We run a public rescue service's fleet of unmanned aircraft and small ground vehicles.
We need a high voltage rotary servo motor to move control surfaces, steering and hatches, and will buy it by open tender.

1. Quantity: 1,000 a year, in lots. We will measure samples from each lot against this list.
2. Supply: 28 V DC, at most 4 A.
3. Torque: 9.8 N m peak for up to 1 s, and 2.9 N m continuous.
4. Speed: 316 degrees per second, unloaded.
5. Travel: ±110 degrees as delivered, resettable to ±160 degrees. The servo must know its position at switch-on without moving.
6. Output: our linkages bolt on with M3 screws, four at 90 degrees on a 24.5 mm or a 32.5 mm circle. One push rod on the larger circle may take the full peak torque. Side load in running is up to 300 N. The servo must hold 10 kg hung from the larger circle.
7. Mounting: our plates have a 62 x 31 mm cut-out with corner radii up to 3 mm, and four M5 bolts on 72.5 x 16 mm round it. The servo comes up from below, output upward. Anything on the output may be fitted afterwards.
8. Room, from the plate's underside: 50 mm down and 32 mm up. Below the plate, 95 x 35 mm in plan, cable apart.
9. Mass: 260 g without cable.
10. Surroundings: IP65, -20 to +50 °C.
11. Connection: one round cable, 5 mm thick, with five conductors for supply, return, pulse command and a CAN pair. It ends in a five-way plug of 3 mm pitch.
12. A blocked output at full command must not damage the servo. The host can cut the supply.
13. Service: our workshops must reach and regrease the moving parts with hand tools, without disturbing the wiring, and the zero must survive this.

# The design

## What the torque and one push rod ask

316 deg/s is 52.7 rpm. A bought brushless motor of 22 x 26 mm runs at 9,700 rpm on 28 V with its usual winding. At a reduction of 9,700 / 52.7 = 184 that leaves nothing for friction. I order it with 15% fewer turns of thicker wire, which make 9,700 / 0.85 = 11,400 rpm, or 372 deg/s at the output before friction.

This winding has 6.4 ohm and 23.4 mN m/A. At stall it could draw 28 V / 6.4 ohm = 4.4 A, so the controller holds it to the plugs' 3.5 A at most, inside the 4 A allowed. That is 82 mN m.

The hardest load on the output is peak torque through one rod: 9.8 N m / 16.25 mm = 603 N sideways, twice the running side load. The last gear mesh adds 9.8 N m / 10.15 mm = 965 N.

## Fitting 184:1 through a 62 x 31 mm hole

| Choice | Taken | Alternative | Why it loses |
|---|---|---|---|
| Motor's place | Under the gears | At the end of the train | The train is 56 mm long; 22 mm more passes 62 mm |
| Reduction | Four spur stages | Three equal stages of 5.7 | The last wheel needs 63 teeth of module 0.7, 45 mm across |
| Small gears | Solid shafts in bushes | Bored gears on fixed pins | A 4 mm pin leaves the last pinion a 1.25 mm rim under 1.6 mm teeth |
| Upper output bearing | Needle bearing | Ball bearing 8 x 16 mm | Rated 0.71 kN static; the load is 1.4 kN |
| Position sensor | Magnet and angle chip | Potentiometer | Its wiper wears where the servo holds |

The body is 61 x 30 mm, which leaves 0.5 mm a side in the cut-out. Ears 3.6 mm thick bear against the plate's underside. The cable gland stands out 13.5 mm below them, so the body enters upward, without its horn.

## Four stages that grow with the torque

The teeth are 13:72 and 12:45 at module 0.3, 11:37 at 0.5 and 11:29 at 0.7. Pinions have a profile shift of +0.4, because 11 teeth need about 0.35 to escape undercut. The wheels have -0.4, which keeps the centre distances standard.

The last mesh carries 965 N on 6.8 mm of face: 965 / (6.8 x 0.7) = 203 MPa, times a tooth factor of about 3, gives some 600 MPa at the root. That calls for case-hardened steel, and is near its endurance in reversing. I estimate the flank pressure at peak at 2,200 MPa. Peak is therefore for short spells. The buyer must say how many the teeth have to last, and their life is then to be worked out and tested.

Each of the first three wheels is broached to its pinion's own teeth and pressed on. The teeth carry the torque, not friction. Gear 2 stands over the first wheel, so the gear deck reaches out under it as a bridge 8 mm wide.

## Does the motor reach 9.8 N m?

Without losses, 82 mN m x 184 = 15.1 N m, so the train needs an efficiency of 9.8 / 15.1 = 0.65. I reckon 0.74 when greased. The peak then takes 9.8 / (184 x 0.0234 x 0.74) = 3.1 A. 28 V drives that through 28 / 3.1 = 9 ohm, which the winding reaches at some 130 °C.

Continuous torque takes 2.9 / (184 x 0.0234 x 0.74) = 0.91 A, or 5.3 W of copper loss cold and 6.8 W with the copper at 92 °C. The body has about 0.016 m² of surface. At 10 W/m²K it runs 42 K above still air. On a 50 °C day the winding then passes 90 °C. The usual winding would lose the full peak there, as it gives it only up to some 74 °C. The controller holds a stall to what gives 9.8 N m on test, within the plugs' 3.5 A, and after 1 s to what gives 2.9 N m, some 0.91 A.

The motor sits in a 22.2 mm pocket of the middle case. Four grooves round it, the lower two left out across the gland's end, and a fifth along each long side, all 1.2 mm deep, add over a quarter to that case's side area. The four open the screw bores at the corners, but those lie outside the gaskets.

## Holding the output shaft

The needle bearing and the lower pair of ball bearings stand 20.95 mm apart. The mesh's normal force is 965 / cos 20° = 1,027 N. The rod is taken at mid-height of the horn's disc; an eye bolted on 5 mm higher adds 0.14 kN to each figure.

- Needle bearing: (603 x 33.2 + 1,027 x 8.75) / 20.95 = 1.4 kN, against 2.75 kN static.
- Ball pair: (603 x 12.25 + 1,027 x 12.2) / 20.95 = 0.95 kN, against 1.42 kN if both bearings share it equally. One alone bears only 0.71 kN.

The needles run on the shaft itself, which is cased, ground and nickel-plated. If the nickel doesn't last under them on test, the raceway must stay bare. The ball bearings' flanges take thrust both ways, with a circlip below. At the spline's 7 mm root, less the M3 thread, torsion is 151 MPa.

The magnet sits in a brass holder in the shaft's lower end, 1.6 mm above the sensor board, whose chip lies in that gap. Like the controller and the fuse, the chip isn't in the model yet. The holder is 7.6 mm across and passes through the 8 mm bearings with the shaft.

## Pieces for 1,000 a year

At this volume I mill the case from billet. Casting dies would still leave every bearing seat and joint to machine.

| Piece | Material | Process | What it asks of the shape |
|---|---|---|---|
| Gear housing, middle case | Magnesium AZ80A-T5 | Milled, anodised, painted outside | Rounded inside corners; housing seats all cut from one side |
| Bottom cover | 6061-T6 | Milled, anodised | Rounded inside corners |
| Gear deck | 7075-T6 | Milled, reamed | Bush seats open upward |
| Horn | 7075-T6 | Turned, broached, tapped | Chip room at the blind spline's end |
| Output gear | 16MnCr5 | Turned, hobbed, one spline tooth milled off, cased, ground, nickel-plated | Spline grooves run out above the seal |
| Wheels, pinions | 16MnCr5 | Turned, hobbed, cased; wheels broached | Journals thinner than the tooth roots |
| Bushes | Phosphor bronze | Turned, reamed | Flanges set the end play |
| Magnet holder | Brass | Turned, knurled | Stem for pressing |
| Gaskets | Silicone | Laser-cut | Flat outlines |
| Thermal pad, insulator | Silicone, PET | Die-cut | Plain outlines |
| Boards | FR4 | Etched, reflowed | Tongue with room for leads |

Motor, bearings, magnet, O-rings, dowels, standoffs, gland, connectors and screws are bought.

## Keeping rain out and wires still

Each gasket is 1 mm thick in a 0.8 mm rebate, squeezed 20%. They turn inward before the corner screws. An O-ring seals the shaft with 12% squeeze, and another seals the gland.

The drive board lies under the motor. Its transistors face down and press a 1.5 mm pad into a 1.3 mm gap above the cover. Cable, motor and sensor leads come down beside the board's narrow tongue into keyed sockets. No wire crosses a moving joint. The controller cuts a stall back to some 0.9 A after 1 s; the 3.5 A fuse is for short circuits.

## Building it and opening it again

1. Lay the shaft's O-ring in the housing. Press bearings and bushes into the housing and deck, and the dowels into the deck.
2. Slide gear 1 under the bridge and drop it into its bush. Add the output gear, circlip, sensor board and motor.
3. Fit the gland and cable to the middle case. Lower the deck in and screw it down from above.
4. Screw on the drive board and push in the plugs.
5. Set in gears 2 and 3, greased, then the gasket and housing.
6. Fit the cover and four M2.5 x 40 screws, add the horn and host plug, and calibrate.

For service, the horn and the four case screws come off and the housing lifts away from the gears. The same screws hold the cover, which carries no wiring. Deck and drive board stay screwed to the middle case, with their wiring plugged in. The spline is cut for 25 teeth, and a horn put back one tooth out would set a control surface 14.4 degrees wrong. So one of the shaft's teeth is milled off and the horn has no space for it: it fits one way only.

## Check against the brief

| Need | Verdict |
|---|---|
| 1,000 a year | Not shown: processes are chosen for it, but machining time and capacity for each lot have to be worked out |
| 28 V, 4 A | Met: about 3.1 A at stall; a winding at -20 °C could draw 5.2 A, which the controller holds to 3.5 A at most |
| 9.8 N m peak | To be tested, cold and hot: by the sums above, 3.1 A gives it with the winding up to some 130 °C |
| 2.9 N m continuous | To be tested for heat at 50 °C |
| 316 deg/s | To be tested: 11,400 rpm make 372 deg/s before friction, which leaves 372 - 316 = 56 for it, or 0.66 A unloaded |
| ±110, ±160 degrees, position at switch-on | Range and position met: ±160 degrees take 320 of the 360 that the chip reads, and there is no stop. The controller's two travel settings are to be tested |
| M3 circles | Met: 24.5 and 32.5 mm |
| Rod at peak, 300 N side load | Needle bearing met statically; load sharing in the ball pair and bearing life to be tested. If one ball bearing gets more than its 0.71 kN, the pair must be larger |
| 10 kg held | Met under power: 1.6 N m takes 0.5 A, with under a third of the copper loss at 2.9 N m |
| Cut-out and bolts | Met: 61 x 30 mm body, 5.2 mm holes |
| Room | Met: 42.2 mm down, 28.4 mm up, 85.2 x 30 mm |
| 260 g | To be weighed: about 252 g. With middle case and housing in aluminium it would be about 290 g; magnesium takes a third, or 38 g, off their 113 g. The 8 g to spare must cover the grease and the boards' small parts. The coating that magnesium needs against rain is to be tested beside the steel screws and the brass gland |
| IP65, -20 to +50 °C | To be tested |
| Cable and plug | Met: 5 mm cable, five conductors, five-way plug of 3 mm pitch |
| Blocked output | To be tested |
| Service, zero kept | Zero met: the magnet stays in the shaft, and the horn fits the shaft one way only. Regreasing met for gears, bushes and needle bearing; missed for the shielded ball bearings and the motor, which are greased for life. Will the buyer accept that? |

Further weak spots: there is no brake, so only friction holds the output when the supply is cut, and no slip clutch guards the teeth against shocks. A hatch or the 10 kg could then fall on someone, so the manual must demand a latch or strut that holds them without the servo. This hazard stays open until the buyer confirms that one can be fitted. A brake would lock control surfaces and steering too, wherever they stood. The load on the teeth when a moving output is suddenly blocked is to be worked out before release. The last mesh alone gives 0.04 / 10.15 rad = 0.2 degrees of backlash; how much the control surfaces allow is a question for the buyer.

The model that follows has no way to regrease the ball bearings or the motor. The buyer's answer on these greased-for-life parts holds up its release.

design.py (build123d, millimetres) builds the pieces and their assembly, and ends with product, the parts list, where each made piece names the folder of its shop programs. Its other words: bodies: what moves as one, the first standing still; joins: how the copies of a body hold; joints: a tree, each at 0 in the pose drawn; couples: gears, screws, belts and cables; cables: drawn only; order: each copy with the way it comes from, and how far; show: about six seconds of the product at work; stands: false if it is held, hung or bolted down; mounted: what a wall, door or bench holds; yearly: how many are made in a year; spec: the ratings, loads, sizes and flows of such a product; drives: what moves each axis; tools: tool points with their payload. Part 1 of 2:

FILE: design.py
"""Brushless rotary servo, 28 V, 9.8 N m: three-part milled case, four spur stages, disc horn."""
import math

from build123d import *


UP = (Align.CENTER, Align.CENTER, Align.MIN)
DOWN = (Align.CENTER, Align.CENTER, Align.MAX)
LEAD = 0.3  # lead-in of seats and edge break
FLOAT = 0.1  # end play at each thrust face
PRESS = 0.02  # interference of press fits
LIGHT_PRESS = 0.01  # of the ball bearings' outer rings, the dowels and the magnet holder
RUN = 0.04  # off the journals in their bushes; pressing a bush in takes up 0.01 of it
PUSH = 0.01  # off the output shaft in its bearings
SLIP = 0.02  # play of located and bonded fits
DRILL_POINT = 140

# ---- case: the three parts are drawn about the body's centre line, z = 0 at the case screws' heads
LENGTH, WIDTH, HEIGHT, CORNER_R = 61, 30, 59.4, 2.5
COVER_H, MIDDLE_H = 5, 32
Z_BASE = 0.6
Z_LOW = Z_BASE + COVER_H  # lower joint
Z_JOINT = Z_LOW + MIDDLE_H  # upper joint
Z_SHOULDER = Z_JOINT + 12.7
Z_ROOF = Z_JOINT + 19.1
Z_BOSS = Z_BASE + HEIGHT
X_OUT = -18.5  # output axis
SCREW_X, SCREW_Y, SCREW_HOLE, SCREW_LENGTH, Z_SCREW = 28, 12.5, 2.7, 40, 2.5
CASE_SCREWS = [(i * SCREW_X, j * SCREW_Y) for i in (-1, 1) for j in (-1, 1)]
WALL = 2.3  # at both joints

# ---- gaskets: they lie open along the sides and turn in at 45 degrees before the screws
UPPER_FLAT, LOWER_FLAT = 20.5, 22.8  # half of the length that shows
REBATE_DEPTH, GASKET_T = 0.8, 1
REBATE_W, GASKET_EDGE, GASKET_W = 2.3, 0.1, 1.5  # squeezed 20%, the rebate filled to 82%

# ---- gear housing
EAR_LENGTH, EAR_T, EAR_R = 82.4, 3.6, 3.5
Z_EAR = Z_JOINT + 1
EAR_PITCH_X, EAR_PITCH_Y, EAR_HOLE = 72.5, 16, 5.2  # mounting face: four M5 bolts
ROOF_NEAR_R, ROOF_FAR_R, ROOF_FAR_X = 11.5, 12, 12.4  # the raised deck's round ends
ROOF_FLAT_FROM, ROOF_FLAT_TO = -16.4, 12  # where it is as wide as the body
ROOF_CORNER_R, ROOF_BLEND_R, ROOF_FOOT_R = 3, 3.2, 1
BOSS_D, BOSS_EDGE_R = 20, 1
Z_CAVITY, Z_VAULT = Z_SHOULDER - 1.8, 50.2  # ceilings under shoulder and raised deck
OUT_ROOM_R, CENTRE_ROOM_R, SECOND_ROOM_R, BEARING_ROOM_R, ROOM_CORNER_R = 10.85, 10, 7.4, 8.6, 3.2
END_WALL = LENGTH / 2 + X_OUT - OUT_ROOM_R  # beside the output gear; the upper gasket reaches no further in
LAND_FROM, LAND_W, PILLAR_W = -13.5, 1, 5.6  # the land inside the gasket, and the pillars that take the dowels
Z_LAND = Z_JOINT + 0.1  # land and pillars stay clear of the deck, so that the housing seats on its four corners
BUSH_BOSS_D, Z_BUSH_BOSS, SPOT_DEPTH, BUSH_ROOM = 8, 46.2, 0.3, 0.5
SHAFT_HOLE, SEAL_GROOVE_D, SEAL_GROOVE_W = 8.2, 9.75, 1.2  # O-ring 8 x 1, squeezed 12%; the needle bearing closes its groove
CASE_TAP_DEPTH, DOWEL_DEPTH, DOWEL_ROOM = 6, 4.4, 0.6

# ---- middle case
GROOVE_W, GROOVE_PITCH, GROOVES, Z_GROOVE = 2.8, 5.6, 4, 14.3
GROOVE_DEPTH, GROOVE_CORNER_R = 1.2, 5.2  # the case screws show in the corners
GROOVE_CUTTER_R = 10  # radius of the run-outs
SHORT_GROOVES, GROOVE_STOP = 2, 55  # the lower grooves end this many degrees round the corners at the gland
STRIP_LENGTH, Z_STRIP = 52, 8.4  # a fifth groove on each side, between the screws
BAY_FROM, BAY_TO, FAR_BAY_FROM, BAY_R = -26, -8.2, 19, 3.2
NICHE_FROM, NICHE_W = 15.7, 12.8  # the far bay reaches on toward the motor
MOTOR_POCKET_D, LEAD_SLOT_W = 22.2, 9
LIP_T, LIP_LENGTH = 1.5, 5  # four corner lips that pilot the cover
LIP_H = {-1: 1.5, 1: 2.5}  # at the gland end and the far end: a cover turned round lands on the tall pair and stands 0.8 off
Z_GLAND, GLAND_THREAD, GLAND_PITCH = 15.7, 8, 1  # M8 x 1

# ---- bottom cover
COVER_CHAMFER, NOTCH_R = 1, 2.5
Z_FLOOR = Z_BASE + 1.2
LEDGE_X, LEDGE_PLAY = 27, 0.1  # ledges under both ends of the drive board

# ---- gear train: module, pinion teeth, wheel teeth, profile shift (+ on the pinion, - on the wheel)
STAGES = [(0.3, 13, 72, 0.4), (0.3, 12, 45, 0.4), (0.5, 11, 37, 0.4), (0.7, 11, 29, 0.4)]
PRESSURE_ANGLE, BACKLASH = 20, 0.02  # the backlash comes off each gear's tooth thickness
PINIONS = [(m, pinion, shift) for m, pinion, wheel, shift in STAGES]  # on the motor and on gears 1 to 3
WHEELS = [(m, wheel, -shift) for m, pinion, wheel, shift in STAGES]  # on gears 1 to 3 and on the output
CENTRES = [m * (pinion + wheel) / 2 for m, pinion, wheel, shift in STAGES]
RATIOS = [wheel / pinion for m, pinion, wheel, shift in STAGES]  # 184 : 1 in all
X_GEAR = {k: X_OUT + sum(CENTRES[k:]) for k in (1, 2, 3)}
X_MOTOR = X_GEAR[1] - CENTRES[0]
# each pinion is cut on a solid shaft, whose two journals run in bronze bushes
BUSH_BORE, BUSH_L = {1: 3, 2: 3, 3: 4}, {1: 2.5, 2: 2.5, 3: 3.6}
BUSH_WALL, BUSH_RIM, BUSH_FLANGE_T = 1, 0.75, 0.4
BUSH_SEAT = {k: bore + 2 * BUSH_WALL for k, bore in BUSH_BORE.items()}
SHORT_JOURNAL, JOURNAL_R = 2.1, 0.2  # gear 1 slides in under the bridge, and then drops into its bush
STUB_D = {1: 4, 2: 6, 3: 8.4}  # the pinions' teeth are turned down to this where the wheel sits
STUB_L = {1: 2, 2: 3.5, 3: 4}

# ---- gear deck
DECK_PLAY = 0.05
Z_DECK, Z_DECK_TOP = Z_JOINT - 6, Z_JOINT - DECK_PLAY
Z_WELL, WELL_D = Z_DECK + 2.6, 22.5  # floor under the first wheel
Z_SLOT_TOP = Z_WELL + BUSH_FLANGE_T + 2 * FLOAT + STUB_L[1] + SHORT_JOURNAL
Z_BRIDGE, BRIDGE_FROM, BRIDGE_W, BRIDGE_R = Z_SLOT_TOP + BUSH_L[2], 0.7, 8, 1  # it carries gear 2 over the first wheel
X_BRIDGE_END = X_GEAR[2] + BRIDGE_W / 2
STEP_TO, STEP_DEPTH, DECK_BOSS_D, BOSS_PLAY = -9, 0.3, 19, 0.15  # round the lower output bearings
PINION_ROOM_D, PINION_ROOM_DEPTH = 5.2, 5.5
DECK_SCREWS, DECK_TAP_DEPTH = [(-5.8, j * 9.7) for j in (-1, 1)], 6.2
DOWEL_X, DOWEL_D, DOWEL_L = 6.5, 2.5, 8
DOWELS = [(DOWEL_X, j * 10) for j in (-1, 1)]
M2_HOLE, M2_COUNTERBORE = 2.2, 4.2

# ---- heights of the gears, between the faces that their bushes stop on
Z_LOW_SEAT = {1: Z_WELL, 2: Z_BRIDGE, 3: Z_DECK_TOP}
Z_HIGH_SEAT = {1: Z_BUSH_BOSS, 2: Z_VAULT + SPOT_DEPTH, 3: Z_VAULT}
Z_GEAR = {k: z + BUSH_FLANGE_T + FLOAT for k, z in Z_LOW_SEAT.items()}
PINION_L = {0: 2.5, **{k: z - BUSH_FLANGE_T - FLOAT - Z_GEAR[k] for k, z in Z_HIGH_SEAT.items()}}
Z_WHEEL = {**Z_GEAR, 3: Z_GEAR[3] + PINION_L[3] - STUB_L[3]}
Z_MOTOR_PINION = Z_GEAR[1] - 0.3

# ---- output gear and its bearings
# peak torque through one outer horn hole puts 1.4 kN on the needle bearing (static rating 2.75 kN) and 1 kN on the pair (2 x 0.71 kN)
SHAFT_D = 8
JOURNAL_D = SHAFT_D - PUSH
CUP_OD, CUP_L, CUP_WALL, NEEDLE_D, NEEDLES = 12, 8, 0.5, 1.5, 15  # HK0808
BEARING_OD, BEARING_W, FLANGE_D, FLANGE_T, INNER_RING_D, OUTER_RING_BORE = 16, 5, 18, 1.1, 10.6, 11  # F688; the pair's flanges take the thrust both ways
Z_SEAL = Z_VAULT + CUP_L
Z_PAIR_TOP = Z_DECK_TOP - STEP_DEPTH + FLANGE_T
Z_PAIR = Z_PAIR_TOP - 2 * BEARING_W - 2 * FLOAT
Z_DECK_BOSS = Z_PAIR + FLANGE_T
SHOULDER_D, SHOULDER_H, OUT_GEAR_T, NECK_D, NECK_R = 10, 0.25, 6.8, 8.5, 0.3
Z_OUT_GEAR = Z_PAIR_TOP + SHOULDER_H
CLIP_T, CLIP_LUG, CLIP_B, CLIP_HOLE, CLIP_LUG_W, CLIP_GAP = 0.8, 3.2, 1.5, 1.2, 2.4, 1.8  # DIN 471
CLIP_GROOVE_D, CLIP_GROOVE_W, CLIP_EDGE = 7.6, 0.9, 0.85
Z_CLIP = Z_PAIR - CLIP_GROOVE_W
Z_SHAFT_END = Z_CLIP - CLIP_EDGE
SPLINE, SPLINE_ANGLE = (0.3, 25, 0.4), 25
KEY_TOOTH, KEY_W = 12, 0.9  # the tooth on -x is milled off and the horn has no space for it, so that the horn fits one way only
SPLINE_D, SPLINE_L, HOB_D = 7.7, 4.4, 16  # the tips pass the O-ring freely; the grooves run out in the journal, above the seal
NOSE_D, NOSE_L, CONE_ANGLE = 6.8, 0.4, 15  # a cone leads the O-ring from the spline onto the journal
HORN_THREAD, HORN_SCREW_L, HORN_TAP_DEPTH = 3, 5, 4

# ---- horn
Z_HORN = Z_BOSS + 0.3
HORN_D, HORN_T, HUB_D, HUB_H = 37, 3.3, 15, 4.5
HORN_CIRCLES, HORN_HOLES = (24.5, 32.5), 4  # output face: M3 on two circles
WEB_T, WEB_HOLE, WASHER_T = 1, 3.2, 0.8  # the screw clamps the web on the shaft's end
FLANK_PLAY, TIP_PLAY = 0.01, 0.05  # of the spline, a side; the shaft's nickel takes up 0.005

# ---- motor
MOTOR_D, MOTOR_L, MOTOR_SHAFT, MOTOR_PILOT_D, MOTOR_PILOT_H = 22, 26, 2, 6, 1.5
MOTOR_SCREW_CIRCLE, MOTOR_TAP_DEPTH, SHAFT_FLAT = 13, 4.4, 0.75  # the flat's distance from the axis
PILOT_SEAT_D, PILOT_SEAT_DEPTH = MOTOR_PILOT_D + SLIP, MOTOR_PILOT_H + 0.3
ROTOR_D, ROTOR_L = 10, 17
OUTLET_W, OUTLET_H, OUTLET_OUT = 8.4, 3.5, 2  # grommet where the leads leave
MOTOR_SCREWS = [(X_MOTOR, j * MOTOR_SCREW_CIRCLE / 2) for j in (-1, 1)]

# ---- position sensor
MAGNET_D, MAGNET_T, GLUE_GAP = 6, 2.5, 0.05
HOLDER_D, HOLDER_H, HOLDER_DEPTH, STEM_D, STEM_L = 7.6, 2.7, 2, 4, 4  # it passes through the bearings with the shaft
STEM_HOLE_DEPTH = STEM_L + 0.3
Z_HOLDER = Z_SHAFT_END - HOLDER_H
STANDOFF_X, STANDOFF_Y, STANDOFF_L, STANDOFF_AF, STANDOFF_STUD, STANDOFF_DEPTH = 7.2, 9.5, 10, 4, 3, 5  # placed from the output axis
STANDOFFS = [(X_OUT + STANDOFF_X, j * STANDOFF_Y) for j in (-1, 1)]

# ---- boards and plugs
BOARD_T = 1
SENSOR_BOARD_NOSE, SENSOR_BOARD_RIM = 4, 2.7  # round the angle chip and the screws
Z_SENSOR_BOARD = Z_DECK - STANDOFF_L - BOARD_T
BOARD_BOSS_D, BOARD_BOSS_H, BOARD_TAP_DEPTH, BOARD_INSET = 4.4, 0.6, 5, 2.7
BOARD_SCREWS = [(-5.5, -9.7), (17.2, 8.7)]
BOARD_STEPS = [(-21.2, 5.2), (-8.6, 7.7)]  # end and half width of the tongue's two steps; the leads come down beside them
Z_BOARD_TOP = Z_LOW - BOARD_BOSS_H
Z_BOARD = Z_BOARD_TOP - BOARD_T
Z_LEDGE = Z_BOARD - LEDGE_PLAY
FET_SIZE, FET_H = 3.3, 0.9
FET_PITCH, X_HIGH, X_LOW = 4.2, 20.6, 15.6
FETS = [(x, k * FET_PITCH) for k in (-1, 0, 1) for x in (X_HIGH, X_LOW)]  # high and low side of phases U, V, W
PAD_L, PAD_W, PAD_T, PAD_R, PAD_X = 10, 13, 1.5, 1, 18.1  # squeezed 13%
INSULATOR_D, INSULATOR_T = 21.6, 0.25
# the sockets hang under the drive board and face its edges, so that the plugs go in with the board screwed down
POWER_PLUG = dict(pitch=1.5, ends=5.25, thick=2, long=6.1, mated=7.1)  # Molex Pico-Lock 1.5
SIGNAL_PLUG = dict(pitch=0.8, ends=3, thick=1.75, long=2.7, mated=3.8)  # JST SUR
SOCKET_WALL, SOCKET_BACK = 0.3, 0.8
INPUT_AT, PHASE_AT, HALL_AT, SENSOR_AT = (-13.65, -1.05), (-14.35, 1.05), (-23.6, 0.8), (-24, -0.8)  # middle of each socket's back
SIDE_SOCKET_X = 2  # back of the sensor board's socket, from the output axis

# ---- gland and cable
GLAND_AF, GLAND_HEX_L, GLAND_OUT, GLAND_GAP = 11, 7.7, 13.5, 0.4
GLAND_THREAD_L, GLAND_NECK_D, GLAND_NECK_END, GLAND_SEAL_D, GLAND_BORE = 4.5, 9, 11.5, 7, 5.4
GLAND_RECESS_D, GLAND_RECESS_DEPTH = 10.5, 0.8  # for O-ring 8 x 1
CABLE_D, CORE_D, SIGNAL_D = 5, 1, 0.4
BEND = 3.4  # radius of the leads' bends, in diameters
COIL_X, COIL_Z, COIL_R, COIL_PITCH = -60, 30, 17.3, 5.4
TIE_D, TIE_ANGLE, TIE_TAIL = 1, 20, 8  # twist tie round the coil
HOST_PLUG = (14, 15.9, 5.3)  # Molex Micro-Fit 3.0, one row of five

TAP_PITCH = {2: 0.4, 2.5: 0.45, 3: 0.5}


# ================================================================ outlines and features that several pieces share
def at_height(z, sketch):
    return Pos(0, 0, z) * sketch


def ring_profile(*points):
    """Half section for a revolve about z, from (radius, z) points."""
    with BuildSketch(Plane.XZ) as profile:
        Polygon(*points, align=None)
    return profile.sketch


def body_outline():
    with BuildSketch() as outline:
        RectangleRounded(LENGTH, WIDTH, CORNER_R)
    return outline.sketch


def octagon(flat, inset=0, radius=0):
    """The body's outline with its corners cut at 45 degrees from x = flat, moved in by inset."""
    with BuildSketch() as outline:
        Rectangle(LENGTH - 2 * inset, WIDTH - 2 * inset)
        chamfer(outline.vertices(), LENGTH / 2 - flat - inset * (2 - math.sqrt(2)))
        if radius:
            fillet(outline.vertices(), radius)
    return outline.sketch


def tapped_hole(d, depth):
    """A blind thread running down from z = 0, with its core hole two pitches deeper."""
    pitch = TAP_PITCH[d]
    core, end = (d - pitch) / 2, depth + 2 * pitch
    point = core / math.tan(math.radians(DRILL_POINT / 2))
    with BuildPart() as hole:
        revolve(ring_profile((0, 0), (d / 2, 0), (d / 2, -depth), (core, -depth), (core, -end), (0, -end - point)), Axis.Z)
    return hole.part


def seat(d, depth):
    """A bore running up from z = 0, with a lead-in."""
    with BuildPart() as bore:
        revolve(ring_profile((0, 0), (d / 2 + LEAD, 0), (d / 2, LEAD), (d / 2, depth), (0, depth)), Axis.Z)
    return bore.part


def reamed(d, depth, room):
    """A blind seat running up from z = 0; its drilled hole goes on by room."""
    with BuildPart() as bore:
        add(seat(d, depth))
        Cylinder(d / 2 - 0.05, depth + room, align=UP)
    return bore.part


def flipped(x, y, z):
    return Location((x, y, z), (180, 0, 0))


def polar(r, angle):
    return r * math.cos(angle), r * math.sin(angle)


def tip_d(gear):
    m, teeth, shift = gear
    return m * (teeth + 2 + 2 * shift)


def root_d(gear):
    m, teeth, shift = gear
    return m * (teeth - 2.5 + 2 * shift)


def half_tooth(gear, r, angle=PRESSURE_ANGLE):
    """Half the angle that an involute tooth fills at radius r."""
    m, teeth, shift = gear
    a = math.radians(angle)
    at_r = math.acos(min(1, m * teeth / 2 * math.cos(a) / r))
    thick = m * (math.pi / 2 + 2 * shift * math.tan(a)) - BACKLASH
    return thick / (m * teeth) + (math.tan(a) - a) - (math.tan(at_r) - at_r)


def toothed(gear):
    """A spur gear's outline, one tooth on +x."""
    m, teeth, shift = gear
    root, tip = root_d(gear) / 2, tip_d(gear) / 2
    radii = [root + (tip - root) * k for k in (0.1, 0.25, 0.45, 0.7, 1)]
    flank = [(r, half_tooth(gear, r)) for r in radii]
    flank.insert(0, (root, (flank[0][1] + math.pi / teeth) / 2))  # root fillet
    with BuildSketch() as outline:
        with BuildLine():
            for k in range(teeth):
                mid, step = 2 * math.pi * k / teeth, 2 * math.pi / teeth
                rising, falling = ([polar(r, mid + side * half) for r, half in flank] for side in (-1, 1))
                Spline(rising)
                ThreePointArc(rising[-1], polar(tip, mid), falling[-1])
                Spline(falling)
                ThreePointArc(falling[0], polar(root, mid + step / 2), polar(root, mid + step - flank[0][1]))
        make_face()
    return outline.sketch


def hub_minor_d(gear):
    return round(root_d(gear) + 0.9 * gear[0], 1)


def tooth_ring(teeth, flank, phase=0, without=None):
    """Corners of a ring of teeth, from one flank's (radius, half angle) points; the first tooth lies phase pitches from +x, and one may be left out."""
    tooth = [(r, -half) for r, half in flank] + [(r, half) for r, half in flank[::-1]]
    return [polar(r, 2 * math.pi * (k + phase) / teeth + half) for k in range(teeth) if k != without for r, half in tooth]


def hub_points(k):
    """The broached hole of wheel k, which is pressed on its pinion's turned-down teeth."""
    low, high = hub_minor_d(PINIONS[k]) / 2, (STUB_D[k] - PRESS) / 2
    return tooth_ring(PINIONS[k][1], [(r, half_tooth(PINIONS[k], r)) for r in (low, (low + high) / 2, high)])


def spline_flank(low_d, high_d, play=0):
    radii = [(low_d + (high_d - low_d) * k / 3) / 2 for k in range(4)]
    return [(r, half_tooth(SPLINE, r, SPLINE_ANGLE) + play / r) for r in radii]


def horn_points():
    """The horn's broached hole, which slides on the spline."""
    return tooth_ring(SPLINE[1], spline_flank(HORN_BORE, SPLINE_D + 2 * TIP_PLAY, FLANK_PLAY), phase=0.5, without=KEY_TOOTH)


def outline_through(points):
    with BuildSketch() as outline:
        Polygon(*points, align=None)
    return outline.sketch


# ================================================================ gear housing
def roof_end(corner_x, centre_x, radius, side):
    """One end of the raised deck, y > 0: the ends of its corner arc, blend and round."""
    corner, centre = Vector(corner_x, WIDTH / 2 - ROOF_CORNER_R), Vector(centre_x, 0)
    a, b, gap = ROOF_CORNER_R + ROOF_BLEND_R, radius + ROOF_BLEND_R, (corner - centre).length
    swing = math.degrees(math.acos((b * b + gap * gap - a * a) / (2 * b * gap)))
    blend = centre + (corner - centre).normalized().rotate(Axis.Z, -side * swing) * b
    return [Vector(corner_x, WIDTH / 2), corner + (blend - corner) * (ROOF_CORNER_R / a), centre + (blend - centre) * (radius / b), Vector(centre_x + side * radius, 0)]


def roof_outline():
    near, far = roof_end(ROOF_FLAT_FROM, X_OUT, ROOF_NEAR_R, -1), roof_end(ROOF_FLAT_TO, ROOF_FAR_X, ROOF_FAR_R, 1)
    with BuildSketch() as outline:
        with BuildLine():
            Line(near[0], far[0])
            for points, radius, side in ((near, ROOF_NEAR_R, -1), (far, ROOF_FAR_R, 1)):
                for start, end, r in zip(points, points[1:], (ROOF_CORNER_R, -ROOF_BLEND_R, radius)):
                    RadiusArc(start, end, side * r)
            mirror(about=Plane.XZ)
        make_face()
    return outline.sketch


def ear_outline():
    with BuildSketch() as outline:
        RectangleRounded(EAR_LENGTH, WIDTH, EAR_R)
    return outline.sketch


def gear_room():
    with BuildSketch() as room:
        add(octagon(UPPER_FLAT, REBATE_W + LAND_W))
        with Locations((DOWEL_X, 0)):
            Rectangle(PILLAR_W, WIDTH, mode=Mode.SUBTRACT)
        fillet(room.vertices(), ROOM_CORNER_R)
        for x, r in ((X_OUT, OUT_ROOM_R), (X_GEAR[2], SECOND_ROOM_R)):
            with Locations((x, 0)):
                Circle(r)
    return room.sketch


def gear_vault():
    with BuildSketch() as room:
        for x, r in ((X_OUT, BEARING_ROOM_R), (X_GEAR[3], CENTRE_ROOM_R), (X_GEAR[2], BUSH_BOSS_D / 2)):
            with Locations((x, 0)):
                Circle(r)
    return room.sketch


def deck_land():
    """The land inside the gasket, which lies over the deck's edge."""
    with BuildSketch() as land:
        add(octagon(UPPER_FLAT, REBATE_W, 2))
        split(bisect_by=Plane.YZ.offset(LAND_FROM))
    return land.sketch


def make_gear_housing():
    with BuildPart() as housing:
        # raised deck with its foot fillet, trimmed to the body
        with Locations((0, 0, Z_JOINT)):
            Box(LENGTH + 4 * ROOF_FOOT_R, WIDTH + 4 * ROOF_FOOT_R, Z_SHOULDER - Z_JOINT, align=UP)
        extrude(at_height(Z_SHOULDER, roof_outline()), amount=Z_ROOF - Z_SHOULDER, dir=(0, 0, 1))
        fillet(housing.faces().filter_by(Plane.XY).sort_by(Axis.Z)[1].inner_wires()[0].edges(), ROOF_FOOT_R)
        chamfer(housing.edges().group_by(Axis.Z)[-1], LEAD)
        extrude(at_height(Z_JOINT, body_outline()), amount=Z_ROOF - Z_JOINT, mode=Mode.INTERSECT)
        # output boss
        with Locations((X_OUT, 0, Z_ROOF)):
            Cylinder(BOSS_D / 2, Z_BOSS - Z_ROOF, align=UP)
        fillet(housing.edges().sort_by(Axis.Z)[-1], BOSS_EDGE_R)
        # ears
        extrude(at_height(Z_EAR, ear_outline()), amount=EAR_T)
        with BuildSketch(Plane.XY.offset(Z_EAR)):
            with GridLocations(EAR_PITCH_X, EAR_PITCH_Y, 2, 2):
                Circle(EAR_HOLE / 2)
        extrude(amount=EAR_T, mode=Mode.SUBTRACT)
        # gasket rebate, relief over the deck, and the room for the gears
        with BuildSketch(Plane.XY.offset(Z_JOINT)):
            add(octagon(UPPER_FLAT))
            add(deck_land(), mode=Mode.SUBTRACT)
        extrude(amount=REBATE_DEPTH, mode=Mode.SUBTRACT)
        extrude(at_height(Z_JOINT, deck_land()), amount=Z_LAND - Z_JOINT, mode=Mode.SUBTRACT)
        extrude(at_height(Z_JOINT, gear_room()), amount=Z_CAVITY - Z_JOINT, mode=Mode.SUBTRACT)
        extrude(at_height(Z_CAVITY, gear_vault()), amount=Z_VAULT - Z_CAVITY, mode=Mode.SUBTRACT)
        # boss of gear 1's bush, spot face of gear 2's, and the three seats
        with Locations((X_GEAR[1], 0, Z_BUSH_BOSS)):
            Cylinder(BUSH_BOSS_D / 2, Z_CAVITY - Z_BUSH_BOSS, align=UP)
        with Locations((X_GEAR[2], 0, Z_VAULT)):
            Cylinder(BUSH_BOSS_D / 2, SPOT_DEPTH, align=UP, mode=Mode.SUBTRACT)
        for k, z in Z_HIGH_SEAT.items():
            with Locations((X_GEAR[k], 0, z)):
                add(reamed(BUSH_SEAT[k], BUSH_L[k] + BUSH_ROOM, BUSH_ROOM), mode=Mode.SUBTRACT)
        # seat of the needle bearing, O-ring groove and shaft hole
        with Locations((X_OUT, 0, Z_VAULT)):
            add(seat(CUP_OD - PRESS, CUP_L), mode=Mode.SUBTRACT)
            Cylinder(SEAL_GROOVE_D / 2, CUP_L + SEAL_GROOVE_W, align=UP, mode=Mode.SUBTRACT)
            Cylinder(SHAFT_HOLE / 2, Z_BOSS - Z_VAULT, align=UP, mode=Mode.SUBTRACT)
        # dowel holes in the pillars, threads in the joint face
        with Locations(*[(x, y, Z_LAND) for x, y in DOWELS]):
            add(reamed(DOWEL_D + SLIP, DOWEL_DEPTH, DOWEL_ROOM), mode=Mode.SUBTRACT)
        with Locations(*[flipped(x, y, Z_JOINT) for x, y in CASE_SCREWS]):
            add(tapped_hole(2.5, CASE_TAP_DEPTH), mode=Mode.SUBTRACT)
    return housing.part


# ================================================================ middle case
def deck_rebate():
    return octagon(UPPER_FLAT, WALL, BAY_R)


def electronics_bay():
    with BuildSketch() as bay:
        add(octagon(UPPER_FLAT, WALL))
        with Locations(((BAY_FROM + BAY_TO) / 2, 0)):
            Rectangle(BAY_TO - BAY_FROM, WIDTH, mode=Mode.INTERSECT)
        fillet(bay.vertices(), BAY_R)
    return bay.sketch


def capacitor_bay():
    end, corner = LENGTH / 2 - WALL, UPPER_FLAT + WIDTH / 2 - WALL * math.sqrt(2)  # x + y along the cut corners
    with BuildSketch() as bay:
        Polygon((FAR_BAY_FROM, FAR_BAY_FROM - corner), (end, end - corner), (end, corner - end), (FAR_BAY_FROM, corner - FAR_BAY_FROM), align=None)
        fillet(bay.vertices(), BAY_R)
        with Locations((NICHE_FROM, 0)):
            RectangleRounded(3 * BAY_R, NICHE_W, BAY_R, align=(Align.MIN, Align.CENTER))
    return bay.sketch


def inner_profile():
    """Electronics bay, motor pocket with its lead slot, and capacitor bay."""
    with BuildSketch() as profile:
        add(electronics_bay())
        add(capacitor_bay())
        with Locations((X_MOTOR, 0)):
            Circle(MOTOR_POCKET_D / 2)
        with Locations((BAY_TO, 0)):
            Rectangle(LEAD_SLOT_W, LEAD_SLOT_W)
    return profile.sketch


def groove_floor():
    with BuildSketch() as floor:
        RectangleRounded(LENGTH - 2 * GROOVE_DEPTH, WIDTH - 2 * GROOVE_DEPTH, GROOVE_CORNER_R)
    return floor.sketch


def groove_stops():
    """Centre of a groove's corner at the gland end, and of the run-out that ends it there (y > 0)."""
    corner = Vector(GROOVE_DEPTH + GROOVE_CORNER_R - LENGTH / 2, WIDTH / 2 - GROOVE_DEPTH - GROOVE_CORNER_R)
    return corner, corner + Vector(0, GROOVE_CORNER_R + GROOVE_CUTTER_R).rotate(Axis.Z, GROOVE_STOP)


def groove_outline(short):
    corner, stop = groove_stops()
    with BuildSketch() as groove:
        Rectangle(LENGTH + 2, WIDTH + 2)
        add(groove_floor(), mode=Mode.SUBTRACT)
        if short:
            Polygon((corner.X, -corner.Y), (corner.X, corner.Y), (stop.X, stop.Y), (stop.X, -stop.Y), align=None, mode=Mode.SUBTRACT)
            with Locations((stop.X, stop.Y), (stop.X, -stop.Y)):
                Circle(GROOVE_CUTTER_R)
    return groove.sketch


STRIP_Y = WIDTH / 2 - GROOVE_DEPTH + GROOVE_CUTTER_R  # centre line of the fifth grooves' run-outs
STRIP_RUN = STRIP_LENGTH - 2 * math.sqrt(GROOVE_CUTTER_R**2 - (GROOVE_CUTTER_R - GROOVE_DEPTH) ** 2)


def cover_lips(end):
    """The pair at one end; each lies just inside one cut corner of the cover's pocket."""
    side_x, end_y = LOWER_FLAT - WALL * (math.sqrt(2) - 1), LOWER_FLAT + WIDTH / 2 - LENGTH / 2 - WALL * (math.sqrt(2) - 1)
    inward = (LIP_T / 2 + DECK_PLAY) / math.sqrt(2)
    x, y = (side_x + LENGTH / 2 - WALL) / 2 - inward, (end_y + WIDTH / 2 - WALL) / 2 - inward
    with BuildSketch() as lips:
        with Locations(*[Location((end * x, j * y), -45 * end * j) for j in (-1, 1)]):
            RectangleRounded(LIP_LENGTH, LIP_T, 0.5)
    return lips.sketch


def make_middle_case():
    with BuildPart() as case:
        extrude(at_height(Z_LOW, body_outline()), amount=MIDDLE_H)
        # lips for the cover and bosses for the drive board
        for end, height in LIP_H.items():
            extrude(at_height(Z_LOW, cover_lips(end)), amount=-height)
            chamfer(case.edges().group_by(Axis.Z)[0], LEAD)
        with Locations(*[(x, y, Z_LOW) for x, y in BOARD_SCREWS]):
            Cylinder(BOARD_BOSS_D / 2, BOARD_BOSS_H, align=DOWN)
        # bays and motor pocket right through, rebate for the deck
        extrude(at_height(Z_BOARD_TOP, inner_profile()), amount=Z_JOINT - Z_BOARD_TOP, mode=Mode.SUBTRACT)
        extrude(at_height(Z_DECK, deck_rebate()), amount=Z_JOINT - Z_DECK, mode=Mode.SUBTRACT)
        # room for the lower output bearings, and threads of the deck's screws
        with Locations((X_OUT, 0, Z_CLIP)):
            Cylinder(DECK_BOSS_D / 2 + BOSS_PLAY, Z_DECK - Z_CLIP, align=UP, mode=Mode.SUBTRACT)
        with Locations(*[(x, y, Z_DECK) for x, y in DECK_SCREWS]):
            add(tapped_hole(2, DECK_TAP_DEPTH), mode=Mode.SUBTRACT)
        # cooling grooves
        for k in range(GROOVES):
            extrude(at_height(Z_GROOVE + k * GROOVE_PITCH, groove_outline(k < SHORT_GROOVES)), amount=GROOVE_W, dir=(0, 0, 1), mode=Mode.SUBTRACT)
        with BuildSketch(Plane.XY.offset(Z_STRIP)):
            with Locations((0, -STRIP_Y), (0, STRIP_Y)):
                SlotCenterToCenter(STRIP_RUN, 2 * GROOVE_CUTTER_R)
        extrude(amount=GROOVE_W, mode=Mode.SUBTRACT)
        # screw holes, board threads and gland port
        with Locations(*[(x, y, Z_LOW) for x, y in CASE_SCREWS]):
            Cylinder(SCREW_HOLE / 2, MIDDLE_H, align=UP, mode=Mode.SUBTRACT)
        with Locations(*[flipped(x, y, Z_BOARD_TOP) for x, y in BOARD_SCREWS]):
            add(tapped_hole(2, BOARD_TAP_DEPTH), mode=Mode.SUBTRACT)
        with BuildSketch(Plane.YZ.offset(-LENGTH / 2)):
            with Locations((0, Z_GLAND)):
                Circle(GLAND_THREAD / 2)
        extrude(amount=LENGTH / 2 + BAY_FROM + 1, mode=Mode.SUBTRACT)
    return case.part


# ================================================================ bottom cover
def cover_pocket():
    return octagon(LOWER_FLAT, WALL, 2.2)


def cover_well():
    """The pocket's deep part, between the ledges; the ledge at the gland end runs on under the short lips."""
    with BuildSketch() as well:
        add(octagon(LOWER_FLAT, WALL))
        with Locations((LENGTH / 2 - WALL - LEDGE_X, 0)):
            add(octagon(LOWER_FLAT, WALL), mode=Mode.INTERSECT)
        Rectangle(2 * LEDGE_X, WIDTH, mode=Mode.INTERSECT)
        fillet(well.vertices(), 2.2)
    return well.sketch


def screw_notches():
    with BuildSketch() as notches:
        with Locations(*[(x + math.copysign(NOTCH_R, x), y + math.copysign(NOTCH_R, y)) for x, y in CASE_SCREWS]):
            RectangleRounded(4 * NOTCH_R, 4 * NOTCH_R, NOTCH_R)
    return notches.sketch


def make_bottom_cover():
    with BuildPart() as cover:
        extrude(at_height(Z_BASE, body_outline()), amount=COVER_H)
        chamfer(cover.edges().group_by(Axis.Z)[0], COVER_CHAMFER)
        extrude(at_height(Z_BASE, screw_notches()), amount=Z_SCREW - Z_BASE, mode=Mode.SUBTRACT)
        extrude(at_height(Z_LOW, octagon(LOWER_FLAT)), amount=-REBATE_DEPTH, mode=Mode.SUBTRACT)
        extrude(at_height(Z_LEDGE, cover_pocket()), amount=Z_LOW - Z_LEDGE, mode=Mode.SUBTRACT)
        extrude(at_height(Z_FLOOR, cover_well()), amount=Z_LEDGE - Z_FLOOR, mode=Mode.SUBTRACT)
        with Locations(*[(x, y, Z_BASE) for x, y in CASE_SCREWS]):
            Cylinder(SCREW_HOLE / 2, COVER_H, align=UP, mode=Mode.SUBTRACT)
    return cover.part


# ================================================================ gear deck
def deck_outline():
    return octagon(UPPER_FLAT, WALL + DECK_PLAY, BAY_R)


def bridge_outline():
    with BuildSketch() as bridge:
        with Locations((X_GEAR[2], 0)):
            Rectangle(X_GEAR[2] - BRIDGE_FROM, BRIDGE_W, align=(Align.MAX, Align.CENTER))
            fillet(bridge.vertices().group_by(Axis.X)[0], BRIDGE_R)
            Circle(BRIDGE_W / 2)
    return bridge.sketch


def make_gear_deck():
    with BuildPart() as deck:
        extrude(at_height(Z_DECK, deck_outline()), amount=Z_DECK_TOP - Z_DECK)
        # far end cut down for the first wheel, whose well runs in under the bridge
        with Locations((X_BRIDGE_END, 0, Z_WELL)):
            Box(LENGTH, WIDTH, Z_JOINT - Z_WELL, align=(Align.MIN, Align.CENTER, Align.MIN), mode=Mode.SUBTRACT)
        extrude(at_height(Z_DECK_TOP, bridge_outline()), amount=Z_BRIDGE - Z_DECK_TOP)
        with Locations((X_GEAR[1], 0, Z_WELL)):
            Cylinder(WELL_D / 2, Z_SLOT_TOP - Z_WELL, align=UP, mode=Mode.SUBTRACT)
        # step, boss and through bore of the lower output bearings
        with Locations((STEP_TO, 0, Z_DECK_TOP)):
            Box(LENGTH, WIDTH, STEP_DEPTH, align=(Align.MAX, Align.CENTER, Align.MAX), mode=Mode.SUBTRACT)
        with Locations((X_OUT, 0, Z_DECK_BOSS)):
            Cylinder(DECK_BOSS_D / 2, Z_DECK - Z_DECK_BOSS, align=UP)
        with Locations((X_OUT, 0, Z_DECK_BOSS), flipped(X_OUT, 0, Z_DECK_TOP - STEP_DEPTH)):
            add(seat(BEARING_OD - LIGHT_PRESS, BEARING_W), mode=Mode.SUBTRACT)
        # motor's pilot seat and the pinion's room
        with Locations((X_MOTOR, 0, Z_DECK)):
            add(seat(PILOT_SEAT_D, PILOT_SEAT_DEPTH), mode=Mode.SUBTRACT)
            Cylinder(PINION_ROOM_D / 2, PINION_ROOM_DEPTH, align=UP, mode=Mode.SUBTRACT)
        # reamed seats of bushes and dowels
        for k, z_end in ((1, Z_DECK), (2, Z_SLOT_TOP), (3, Z_DECK)):
            with Locations(flipped(X_GEAR[k], 0, Z_LOW_SEAT[k])):
                add(seat(BUSH_SEAT[k], Z_LOW_SEAT[k] - z_end), mode=Mode.SUBTRACT)
        with Locations(*[flipped(x, y, Z_DECK_TOP) for x, y in DOWELS]):
            add(reamed(DOWEL_D - LIGHT_PRESS, DOWEL_DEPTH, DOWEL_ROOM), mode=Mode.SUBTRACT)
        # screw holes
        for places, d, z in ((DECK_SCREWS + MOTOR_SCREWS, M2_HOLE, Z_DECK), (DECK_SCREWS + MOTOR_SCREWS, M2_COUNTERBORE, Z_WELL), (STANDOFFS, 2, Z_DECK)):
            with Locations(*[(x, y, z) for x, y in places]):
                Cylinder(d / 2, Z_DECK_TOP - z, align=UP, mode=Mode.SUBTRACT)
    return deck.part


# ================================================================ gears, each from z = 0 at the underside of its teeth
def flatted_bore():
    with BuildSketch() as bore:
        Circle((MOTOR_SHAFT + SLIP) / 2)
        split(bisect_by=Plane.YZ.offset(SHAFT_FLAT + SLIP / 2), keep=Keep.BOTTOM)
    return bore.sketch


def make_motor_pinion():
    with BuildPart() as pinion:
        extrude(toothed(PINIONS[0]), amount=PINION_L[0], dir=(0, 0, 1))
        extrude(flatted_bore(), amount=PINION_L[0], mode=Mode.SUBTRACT)
    return pinion.part


def journal_lengths(k):
    """Below and above the teeth of pinion k."""
    full = BUSH_FLANGE_T + BUSH_L[k]
    return SHORT_JOURNAL if k == 1 else full, full


def stub_span(k):
    """Where the wheel sits: below (gears 1 and 2) or above (gear 3)."""
    return Z_WHEEL[k] - Z_GEAR[k], Z_WHEEL[k] - Z_GEAR[k] + STUB_L[k]


def compound_pinion(k):
    (below, above), (seat_from, seat_to), length = journal_lengths(k), stub_span(k), PINION_L[k]
    journal, tip = (BUSH_BORE[k] - RUN) / 2, tip_d(PINIONS[k]) / 2
    with BuildPart() as pinion:
        # blank: the wheel's seat, the teeth's length, and a journal at each end
        with Locations((0, 0, seat_from)):
            Cylinder(STUB_D[k] / 2, STUB_L[k], align=UP)
        chamfer(pinion.edges().sort_by(Axis.Z)[-1 if k == 3 else 0], LEAD)
        with Locations((0, 0, 0 if k == 3 else seat_to)):
            Cylinder(tip + LEAD, length - STUB_L[k], align=UP)
        with Locations((0, 0, -below)):
            Cylinder(journal, below + length + above, align=UP)
        rims = pinion.edges().filter_by(GeomType.CIRCLE).group_by(Edge.radius)[0].sort_by(Axis.Z)
        fillet(rims[1:3], JOURNAL_R)
        chamfer([pinion.edges().sort_by(Axis.Z)[end] for end in (0, -1)], LEAD)
        # the hob runs right through
        extrude(at_height(-below, toothed(PINIONS[k])), amount=below + length + above, dir=(0, 0, 1), mode=Mode.INTERSECT)
    return pinion.part


def make_first_pinion():
    return compound_pinion(1)


def make_second_pinion():
    return compound_pinion(2)


def make_third_pinion():
    return compound_pinion(3)


def flat_wheel(k):
    with BuildPart() as wheel:
        extrude(toothed(WHEELS[k - 1]), amount=STUB_L[k], dir=(0, 0, 1))
        extrude(outline_through(hub_points(k)), amount=STUB_L[k], mode=Mode.SUBTRACT)
    return wheel.part


def make_first_wheel():
    return flat_wheel(1)


def make_second_wheel():
    return flat_wheel(2)


def make_third_wheel():
    return flat_wheel(3)


HORN_H = HUB_H + HORN_T
SHAFT_BOTTOM, SHAFT_TOP = Z_SHAFT_END - Z_OUT_GEAR, Z_HORN + HORN_H - WEB_T - Z_OUT_GEAR
NECK_TOP = Z_VAULT - 2 * LEAD - Z_OUT_GEAR
SPLINE_FOOT, SPLINE_TOP = SHAFT_TOP - SPLINE_L, SHAFT_TOP - NOSE_L
JOURNAL_TOP = SPLINE_FOOT - (JOURNAL_D - SPLINE_D) / 2 / math.tan(math.radians(CONE_ANGLE))


def spline_groove():
    """What the hob takes out between two teeth: straight from the shaft's end, then running out on an arc."""
    flank = [(r, math.pi / SPLINE[1] - half) for r, half in spline_flank(root_d(SPLINE), SHAFT_D + 0.1)]
    section = at_height(SPLINE_FOOT, outline_through(tooth_ring(1, flank)))
    with BuildPart() as groove:
        extrude(section, amount=SPLINE_L, dir=(0, 0, 1))
        revolve(section, Axis(((root_d(SPLINE) + HOB_D) / 2, 0, SPLINE_FOOT), (0, -1, 0)), 30)
    return groove.part


def make_output_gear():
    journal, neck, spline, nose = JOURNAL_D / 2, NECK_D / 2, SPLINE_D / 2, NOSE_D / 2
    with BuildPart() as gear:
        # shaft: seat of the ball bearings, shoulder, neck, raceway and seal track, cone, spline, nose
        revolve(ring_profile((0, SHAFT_BOTTOM), (journal - LEAD, SHAFT_BOTTOM), (journal, SHAFT_BOTTOM + LEAD), (journal, -SHOULDER_H), (SHOULDER_D / 2, -SHOULDER_H),
                             (SHOULDER_D / 2, 0), (neck, 0), (neck, NECK_TOP), (journal, NECK_TOP + neck - journal), (journal, JOURNAL_TOP), (spline, SPLINE_FOOT),
                             (spline, SPLINE_TOP + nose - spline), (nose, SPLINE_TOP), (nose, SHAFT_TOP), (0, SHAFT_TOP)), Axis.Z)
        extrude(toothed(WHEELS[3]), amount=OUT_GEAR_T, dir=(0, 0, 1))
        fillet(gear.faces().filter_by(Plane.XY).sort_by(Axis.Z)[-2].inner_wires()[0].edges(), NECK_R)
        with PolarLocations(0, SPLINE[1]):
            add(spline_groove(), mode=Mode.SUBTRACT)
        # the tooth on -x goes, down to its root
        with Locations((-root_d(SPLINE) / 2, 0, SPLINE_FOOT - LEAD)):
            Box(1, KEY_W, LEAD + SPLINE_L, align=(Align.MAX, Align.CENTER, Align.MIN), mode=Mode.SUBTRACT)
        # circlip groove, seat of the magnet holder, thread of the horn screw
        with Locations((0, 0, Z_CLIP - Z_OUT_GEAR)):
            add(plain_ring(CLIP_GROOVE_D, SHOULDER_D, CLIP_GROOVE_W), mode=Mode.SUBTRACT)
        with Locations((0, 0, SHAFT_BOTTOM)):
            add(reamed(STEM_D, STEM_HOLE_DEPTH, BUSH_ROOM), mode=Mode.SUBTRACT)
        with Locations((0, 0, SHAFT_TOP)):
            add(tapped_hole(HORN_THREAD, HORN_TAP_DEPTH), mode=Mode.SUBTRACT)
    return gear.part


# ================================================================ other made pieces
PILOT_D, PILOT_DEPTH = SHAFT_D + SLIP, Z_OUT_GEAR + SPLINE_FOOT + FLOAT - Z_HORN  # the hub sits on the journal, which takes a push rod's bending
HORN_BORE, HORN_BORE_DEPTH = round(root_d(SPLINE) + 2 * TIP_PLAY, 1), HORN_H - WEB_T
BROACH_DEPTH = HORN_BORE_DEPTH - NOSE_L  # the chips have room beside the shaft's nose


def make_horn():
    hub, rim = HUB_D / 2, HORN_D / 2
    with BuildPart() as horn:
        revolve(ring_profile((0, 0), (hub - LEAD, 0), (hub, LEAD), (hub, HUB_H), (rim - LEAD, HUB_H), (rim, HUB_H + LEAD), (rim, HORN_H - LEAD), (rim - LEAD, HORN_H), (0, HORN_H)), Axis.Z)
        add(seat(PILOT_D, PILOT_DEPTH), mode=Mode.SUBTRACT)
        extrude(outline_through(horn_points()), amount=BROACH_DEPTH, mode=Mode.SUBTRACT)
        Cylinder(HORN_BORE / 2, HORN_BORE_DEPTH, align=UP, mode=Mode.SUBTRACT)
        Cylinder(WEB_HOLE / 2, HORN_H, align=UP, mode=Mode.SUBTRACT)
        with BuildSketch(Plane.XY.offset(HUB_H)):
            for circle in HORN_CIRCLES:
                with PolarLocations(circle / 2, HORN_HOLES):
                    Circle(3 / 2)
        extrude(amount=HORN_T, mode=Mode.SUBTRACT)
    return horn.part


def flanged_bush(k):
    """The bush of gear k; the flange's outer face lies on z = 0."""
    bore, body, flange, end = BUSH_BORE[k] / 2, (BUSH_SEAT[k] + PRESS) / 2, BUSH_SEAT[k] / 2 + BUSH_RIM, BUSH_FLANGE_T + BUSH_L[k]
    with BuildPart() as bush:
        revolve(ring_profile((bore + LEAD, 0), (flange, 0), (flange, BUSH_FLANGE_T), (body, BUSH_FLANGE_T), (body, end - LEAD), (body - LEAD, end), (bore, end), (bore, LEAD)), Axis.Z)
    return bush.part


def make_centre_bush():
    return flanged_bush(3)


def make_pin_bush():
    return flanged_bush(1)


def make_magnet_holder():
    """The knurled stem is pressed into the shaft's end, up to the cup."""
    with BuildPart() as holder:
        Cylinder(HOLDER_D / 2, HOLDER_H, align=UP)
        Cylinder((STEM_D + LIGHT_PRESS) / 2, HOLDER_H + STEM_L, align=UP)
        chamfer(holder.edges().sort_by(Axis.Z)[-1], LEAD)
        Cylinder((MAGNET_D + GLUE_GAP) / 2, HOLDER_DEPTH, align=UP, mode=Mode.SUBTRACT)
    return holder.part


def gasket_outline(flat):
    with BuildSketch() as outline:
        add(octagon(flat, GASKET_EDGE, 1))
        add(octagon(flat, GASKET_EDGE + GASKET_W, 1), mode=Mode.SUBTRACT)
    return outline.sketch


def upper_gasket_outline():
    """Narrower across its ends and corners, clear of the output gear; both ends are alike, so that it goes in either way round."""
    with BuildSketch() as window:
        add(octagon(UPPER_FLAT, END_WALL))
        Rectangle(LENGTH, WIDTH - 2 * (GASKET_EDGE + GASKET_W), mode=Mode.INTERSECT)
        fillet(window.vertices(), 1)
    with BuildSketch() as outline:
        add(octagon(UPPER_FLAT, GASKET_EDGE, 1))
        add(window.sketch, mode=Mode.SUBTRACT)
    return outline.sketch


def make_upper_gasket():
    with BuildPart() as gasket:
        extrude(upper_gasket_outline(), amount=GASKET_T)
    return gasket.part


def make_lower_gasket():
    with BuildPart() as gasket:
        extrude(gasket_outline(LOWER_FLAT), amount=GASKET_T)
    return gasket.part


def make_thermal_pad():
    with BuildPart() as pad:
        with BuildSketch():
            RectangleRounded(PAD_L, PAD_W, PAD_R)
        extrude(amount=PAD_T)
    return pad.part


def make_insulator():
    with BuildPart() as disc:
        Cylinder(INSULATOR_D / 2, INSULATOR_T, align=UP)
    return disc.part


def drive_board_outline():
    with BuildSketch() as outline:
        add(octagon(UPPER_FLAT, BOARD_INSET))
        for x, y in BOARD_STEPS:
            with Locations((x - LENGTH / 2, -y - WIDTH / 2), (x - LENGTH / 2, y + WIDTH / 2)):
                Rectangle(LENGTH, WIDTH, mode=Mode.SUBTRACT)
        fillet(outline.vertices(), 1)
    return outline.sketch


def make_drive_board():
    with BuildPart() as board:
        extrude(drive_board_outline(), amount=BOARD_T)
        with Locations(*BOARD_SCREWS):
            Hole(M2_HOLE / 2)
    return board.part


def sensor_board_outline():
    """About the output axis."""
    nose, x, y = SENSOR_BOARD_NOSE, STANDOFF_X + SENSOR_BOARD_RIM, STANDOFF_Y + SENSOR_BOARD_RIM
    with BuildSketch() as outline:
        with Locations((x, 0)):
            Rectangle(x + nose, 2 * y, align=(Align.MAX, Align.CENTER))
        chamfer(outline.vertices().group_by(Axis.X)[0], y - nose)
        fillet(outline.vertices(), SENSOR_BOARD_RIM)
    return outline.sketch


def make_sensor_board():
    with BuildPart() as board:
        extrude(sensor_board_outline(), amount=BOARD_T)
        with Locations(*[(x - X_OUT, y) for x, y in STANDOFFS]):
            Hole(M2_HOLE / 2)
    return board.part


# ================================================================ bought pieces
SHAFT_END = Z_MOTOR_PINION + PINION_L[0] - Z_DECK


def make_motor():
    """The mounting face lies on z = 0."""
    with BuildPart() as motor:
        Cylinder(MOTOR_D / 2, MOTOR_L, align=DOWN)
        Cylinder(MOTOR_PILOT_D / 2, MOTOR_PILOT_H, align=UP)
        chamfer([motor.edges().sort_by(Axis.Z)[k] for k in (0, -1)], LEAD)
        with Locations((-MOTOR_D / 2, 0, -MOTOR_L)):
            Box(2 * OUTLET_OUT, OUTLET_W, OUTLET_H, align=UP)
        with Locations((0, 0, -MOTOR_L / 2)):
            Cylinder(ROTOR_D / 2 + 0.3, ROTOR_L + 0.2, mode=Mode.SUBTRACT)
        with Locations((0, 0, 1 - MOTOR_L)):
            Cylinder(MOTOR_SHAFT / 2 + 0.02, 2 * MOTOR_L, align=UP, mode=Mode.SUBTRACT)
        with GridLocations(0, MOTOR_SCREW_CIRCLE, 1, 2):
            Cylinder(1, MOTOR_TAP_DEPTH, align=DOWN, mode=Mode.SUBTRACT)
    return motor.part


def make_motor_rotor():
    with BuildPart() as rotor:
        with Locations((0, 0, SHAFT_END)):
            Cylinder(MOTOR_SHAFT / 2, SHAFT_END + MOTOR_L - 1.5, align=DOWN)
        chamfer(rotor.edges().sort_by(Axis.Z)[-1], 0.2)
        with Locations((SHAFT_FLAT + MOTOR_SHAFT / 2, 0, SHAFT_END)):
            Box(MOTOR_SHAFT, MOTOR_SHAFT, PINION_L[0], align=DOWN, mode=Mode.SUBTRACT)
        with Locations((0, 0, -MOTOR_L / 2)):
            Cylinder(ROTOR_D / 2, ROTOR_L)
    return rotor.part


def plain_ring(bore, outside, width, edge=0):
    with BuildPart() as ring:
        Cylinder(outside / 2, width, align=UP)
        if edge:
            chamfer(ring.edges().filter_by(GeomType.CIRCLE), edge)
        Cylinder(bore / 2, width, align=UP, mode=Mode.SUBTRACT)
    return ring.part


def make_upper_bearing_outer():
    """The needle bearing's drawn cup."""
    with BuildPart() as cup:
        Cylinder(CUP_OD / 2, CUP_L)
        fillet(cup.edges().filter_by(GeomType.CIRCLE), 0.8 * CUP_WALL)
        Cylinder(CUP_OD / 2 - CUP_WALL, CUP_L - 2 * CUP_WALL, mode=Mode.SUBTRACT)
        Cylinder(SHAFT_D / 2 + 0.2 * NEEDLE_D, CUP_L, mode=Mode.SUBTRACT)
    return Pos(0, 0, CUP_L / 2) * cup.part


def make_upper_bearing_inner():
    """The needles in their cage."""
    middle, room = (SHAFT_D + NEEDLE_D) / 2, CUP_L - 2 * CUP_WALL
    with BuildPart() as needles:
        Cylinder(middle + 0.25 * NEEDLE_D, room - 0.2)
        Cylinder(middle - 0.2 * NEEDLE_D, room, mode=Mode.SUBTRACT)
        with PolarLocations(middle, NEEDLES):
            Cylinder(NEEDLE_D / 2 - 0.01, room - 0.4 * NEEDLE_D - 0.6)
    return Pos(0, 0, CUP_L / 2) * needles.part


def make_lower_bearing_inner():
    return plain_ring(SHAFT_D, INNER_RING_D, BEARING_W)


def make_lower_bearing_outer():
    """The flange's outer face lies on z = 0."""
    with BuildPart() as ring:
        add(plain_ring(OUTER_RING_BORE, BEARING_OD, BEARING_W, LEAD))
        add(plain_ring(OUTER_RING_BORE, FLANGE_D, FLANGE_T))
    return ring.part

def make_circlip():
    inner, across = CLIP_GROOVE_D / 2, (CLIP_GAP + CLIP_LUG_W) / 2
    with BuildPart() as ring:
        with BuildSketch() as flat:
            with Locations((0, 0.2 * CLIP_B)):
                Circle(inner + 0.8 * CLIP_B)
            with Locations((-across, -0.6 * inner), (across, -0.6 * inner)):
                Rectangle(CLIP_LUG_W, inner + CLIP_LUG, align=(Align.CENTER, Align.MAX))
            Circle(inner + CLIP_LUG, mode=Mode.INTERSECT)
            Circle(inner, mode=Mode.SUBTRACT)
            Rectangle(CLIP_GAP, inner + 2 * CLIP_LUG, align=(Align.CENTER, Align.MAX), mode=Mode.SUBTRACT)
            fillet(flat.vertices(), 0.15 * CLIP_B)
            down = math.sqrt((inner + CLIP_LUG - CLIP_HOLE) ** 2 - across**2)
            with Locations((-across, -down), (across, -down)):
                Circle(CLIP_HOLE / 2, mode=Mode.SUBTRACT)
        extrude(amount=CLIP_T)
    return ring.part


def make_horn_washer():
    return plain_ring(3.2, 9, WASHER_T)


def plain_pin(d, length, edge=0.2):
    with BuildPart() as pin:
        Cylinder(d / 2, length, align=UP)
        chamfer(pin.edges().filter_by(GeomType.CIRCLE), edge)
    return pin.part


def make_dowel():
    return plain_pin(DOWEL_D, DOWEL_L)


def make_magnet():
    return plain_pin(MAGNET_D, MAGNET_T)


def make_o_ring():
    with BuildPart() as ring:
        Torus((8 + 1) / 2, 1 / 2)
    return ring.part


def screw(d, length, head_d, head_h, key, crown):
    """The head stands on z = 0; key is the hexagon socket's size, crown the rounding of the head."""
    with BuildPart() as bolt:
        Cylinder(head_d / 2, head_h, align=UP)
        fillet(bolt.edges().sort_by(Axis.Z)[-1], crown)
        Cylinder(d / 2, length, align=DOWN)
        chamfer(bolt.edges().sort_by(Axis.Z)[0], 0.12 * d)
        with BuildSketch(Plane.XY.offset(head_h)):
            RegularPolygon(key / 2, 6, major_radius=False)
        extrude(amount=-0.55 * head_h, mode=Mode.SUBTRACT)
    return bolt.part


def make_case_screw():
    return screw(2.5, SCREW_LENGTH, 4.5, 2.5, 2, 0.4)


def make_deck_screw():
    return screw(2, 8, 3.8, 2, 1.5, 0.2)


def make_motor_screw():
    return screw(2, 6, 3.8, 2, 1.5, 0.2)


def make_horn_screw():
    return screw(HORN_THREAD, HORN_SCREW_L, 5.7, 1.65, 2, 1.4)


def make_board_screw():
    with BuildPart() as bolt:
        Cylinder(2, 1.6, align=UP)
        fillet(bolt.edges().sort_by(Axis.Z)[-1], 0.85)
        Cylinder(1, 4, align=DOWN)
        chamfer(bolt.edges().sort_by(Axis.Z)[0], 0.24)
        with Locations(Location((0, 0, 1.6)), Location((0, 0, 1.6), (0, 0, 90))):
            Box(2, 0.5, 1, align=DOWN, mode=Mode.SUBTRACT)
    return bolt.part


def hexagon(across, length, edge):
    """A hexagon from z = 0 with turned corners."""
    with BuildPart() as bar:
        Cylinder(0.58 * across, length, align=UP)
        chamfer(bar.edges().filter_by(GeomType.CIRCLE), edge)
        with BuildSketch():
            RegularPolygon(across / 2, 6, major_radius=False, rotation=30)
        extrude(amount=length, mode=Mode.INTERSECT)
    return bar.part


def make_standoff():
    with BuildPart() as standoff:
        add(hexagon(STANDOFF_AF, STANDOFF_L, 0.3))
        Cylinder(1, STANDOFF_STUD, align=DOWN)
        chamfer(standoff.edges().sort_by(Axis.Z)[0], 0.24)
        with Locations((0, 0, STANDOFF_L)):
            Cylinder(1, STANDOFF_DEPTH, align=DOWN, mode=Mode.SUBTRACT)
    return standoff.part


def make_gland_body():
    """The hexagon seats on z = 0, the cable leaves along +z."""
    with BuildPart() as body:
        add(hexagon(GLAND_AF, GLAND_HEX_L, 0.5))
        Cylinder(GLAND_RECESS_D / 2, GLAND_RECESS_DEPTH, align=UP, mode=Mode.SUBTRACT)
        with Locations((0, 0, GLAND_RECESS_DEPTH)):
            Cylinder(GLAND_THREAD / 2, GLAND_THREAD_L + GLAND_RECESS_DEPTH, align=DOWN)
        chamfer(body.edges().sort_by(Axis.Z)[0], 0.5)
        with Locations((0, 0, GLAND_HEX_L)):
            Cylinder(GLAND_NECK_D / 2, GLAND_NECK_END - GLAND_HEX_L, align=UP)
            Cylinder(GLAND_SEAL_D / 2, GLAND_OUT, align=UP, mode=Mode.SUBTRACT)
        Hole(GLAND_BORE / 2)
    return body.part


def make_gland_seal():
    with BuildPart() as seal:
        with Locations((0, 0, GLAND_HEX_L)):
            add(plain_ring(CABLE_D, GLAND_SEAL_D, GLAND_OUT - 0.8 - GLAND_HEX_L))
    return seal.part


def make_gland_cap():
    start, flats = GLAND_HEX_L + GLAND_GAP, 3.6
    with BuildPart() as cap:
        with Locations((0, 0, start)):
            Cylinder(GLAND_AF / 2 - 0.1, GLAND_OUT - start, align=UP)
            fillet(cap.edges().sort_by(Axis.Z)[-1], 1.7)
            add(hexagon(GLAND_AF, flats, 0.7))
            Cylinder(GLAND_NECK_D / 2, GLAND_NECK_END + 0.3 - start, align=UP, mode=Mode.SUBTRACT)
            Cylinder(GLAND_SEAL_D / 2, GLAND_OUT - 0.8 - start, align=UP, mode=Mode.SUBTRACT)
        Hole(GLAND_BORE / 2)
    return cap.part


def make_transistor():
    with BuildPart() as package:
        Box(FET_SIZE, FET_SIZE, FET_H, align=UP)
    return package.part
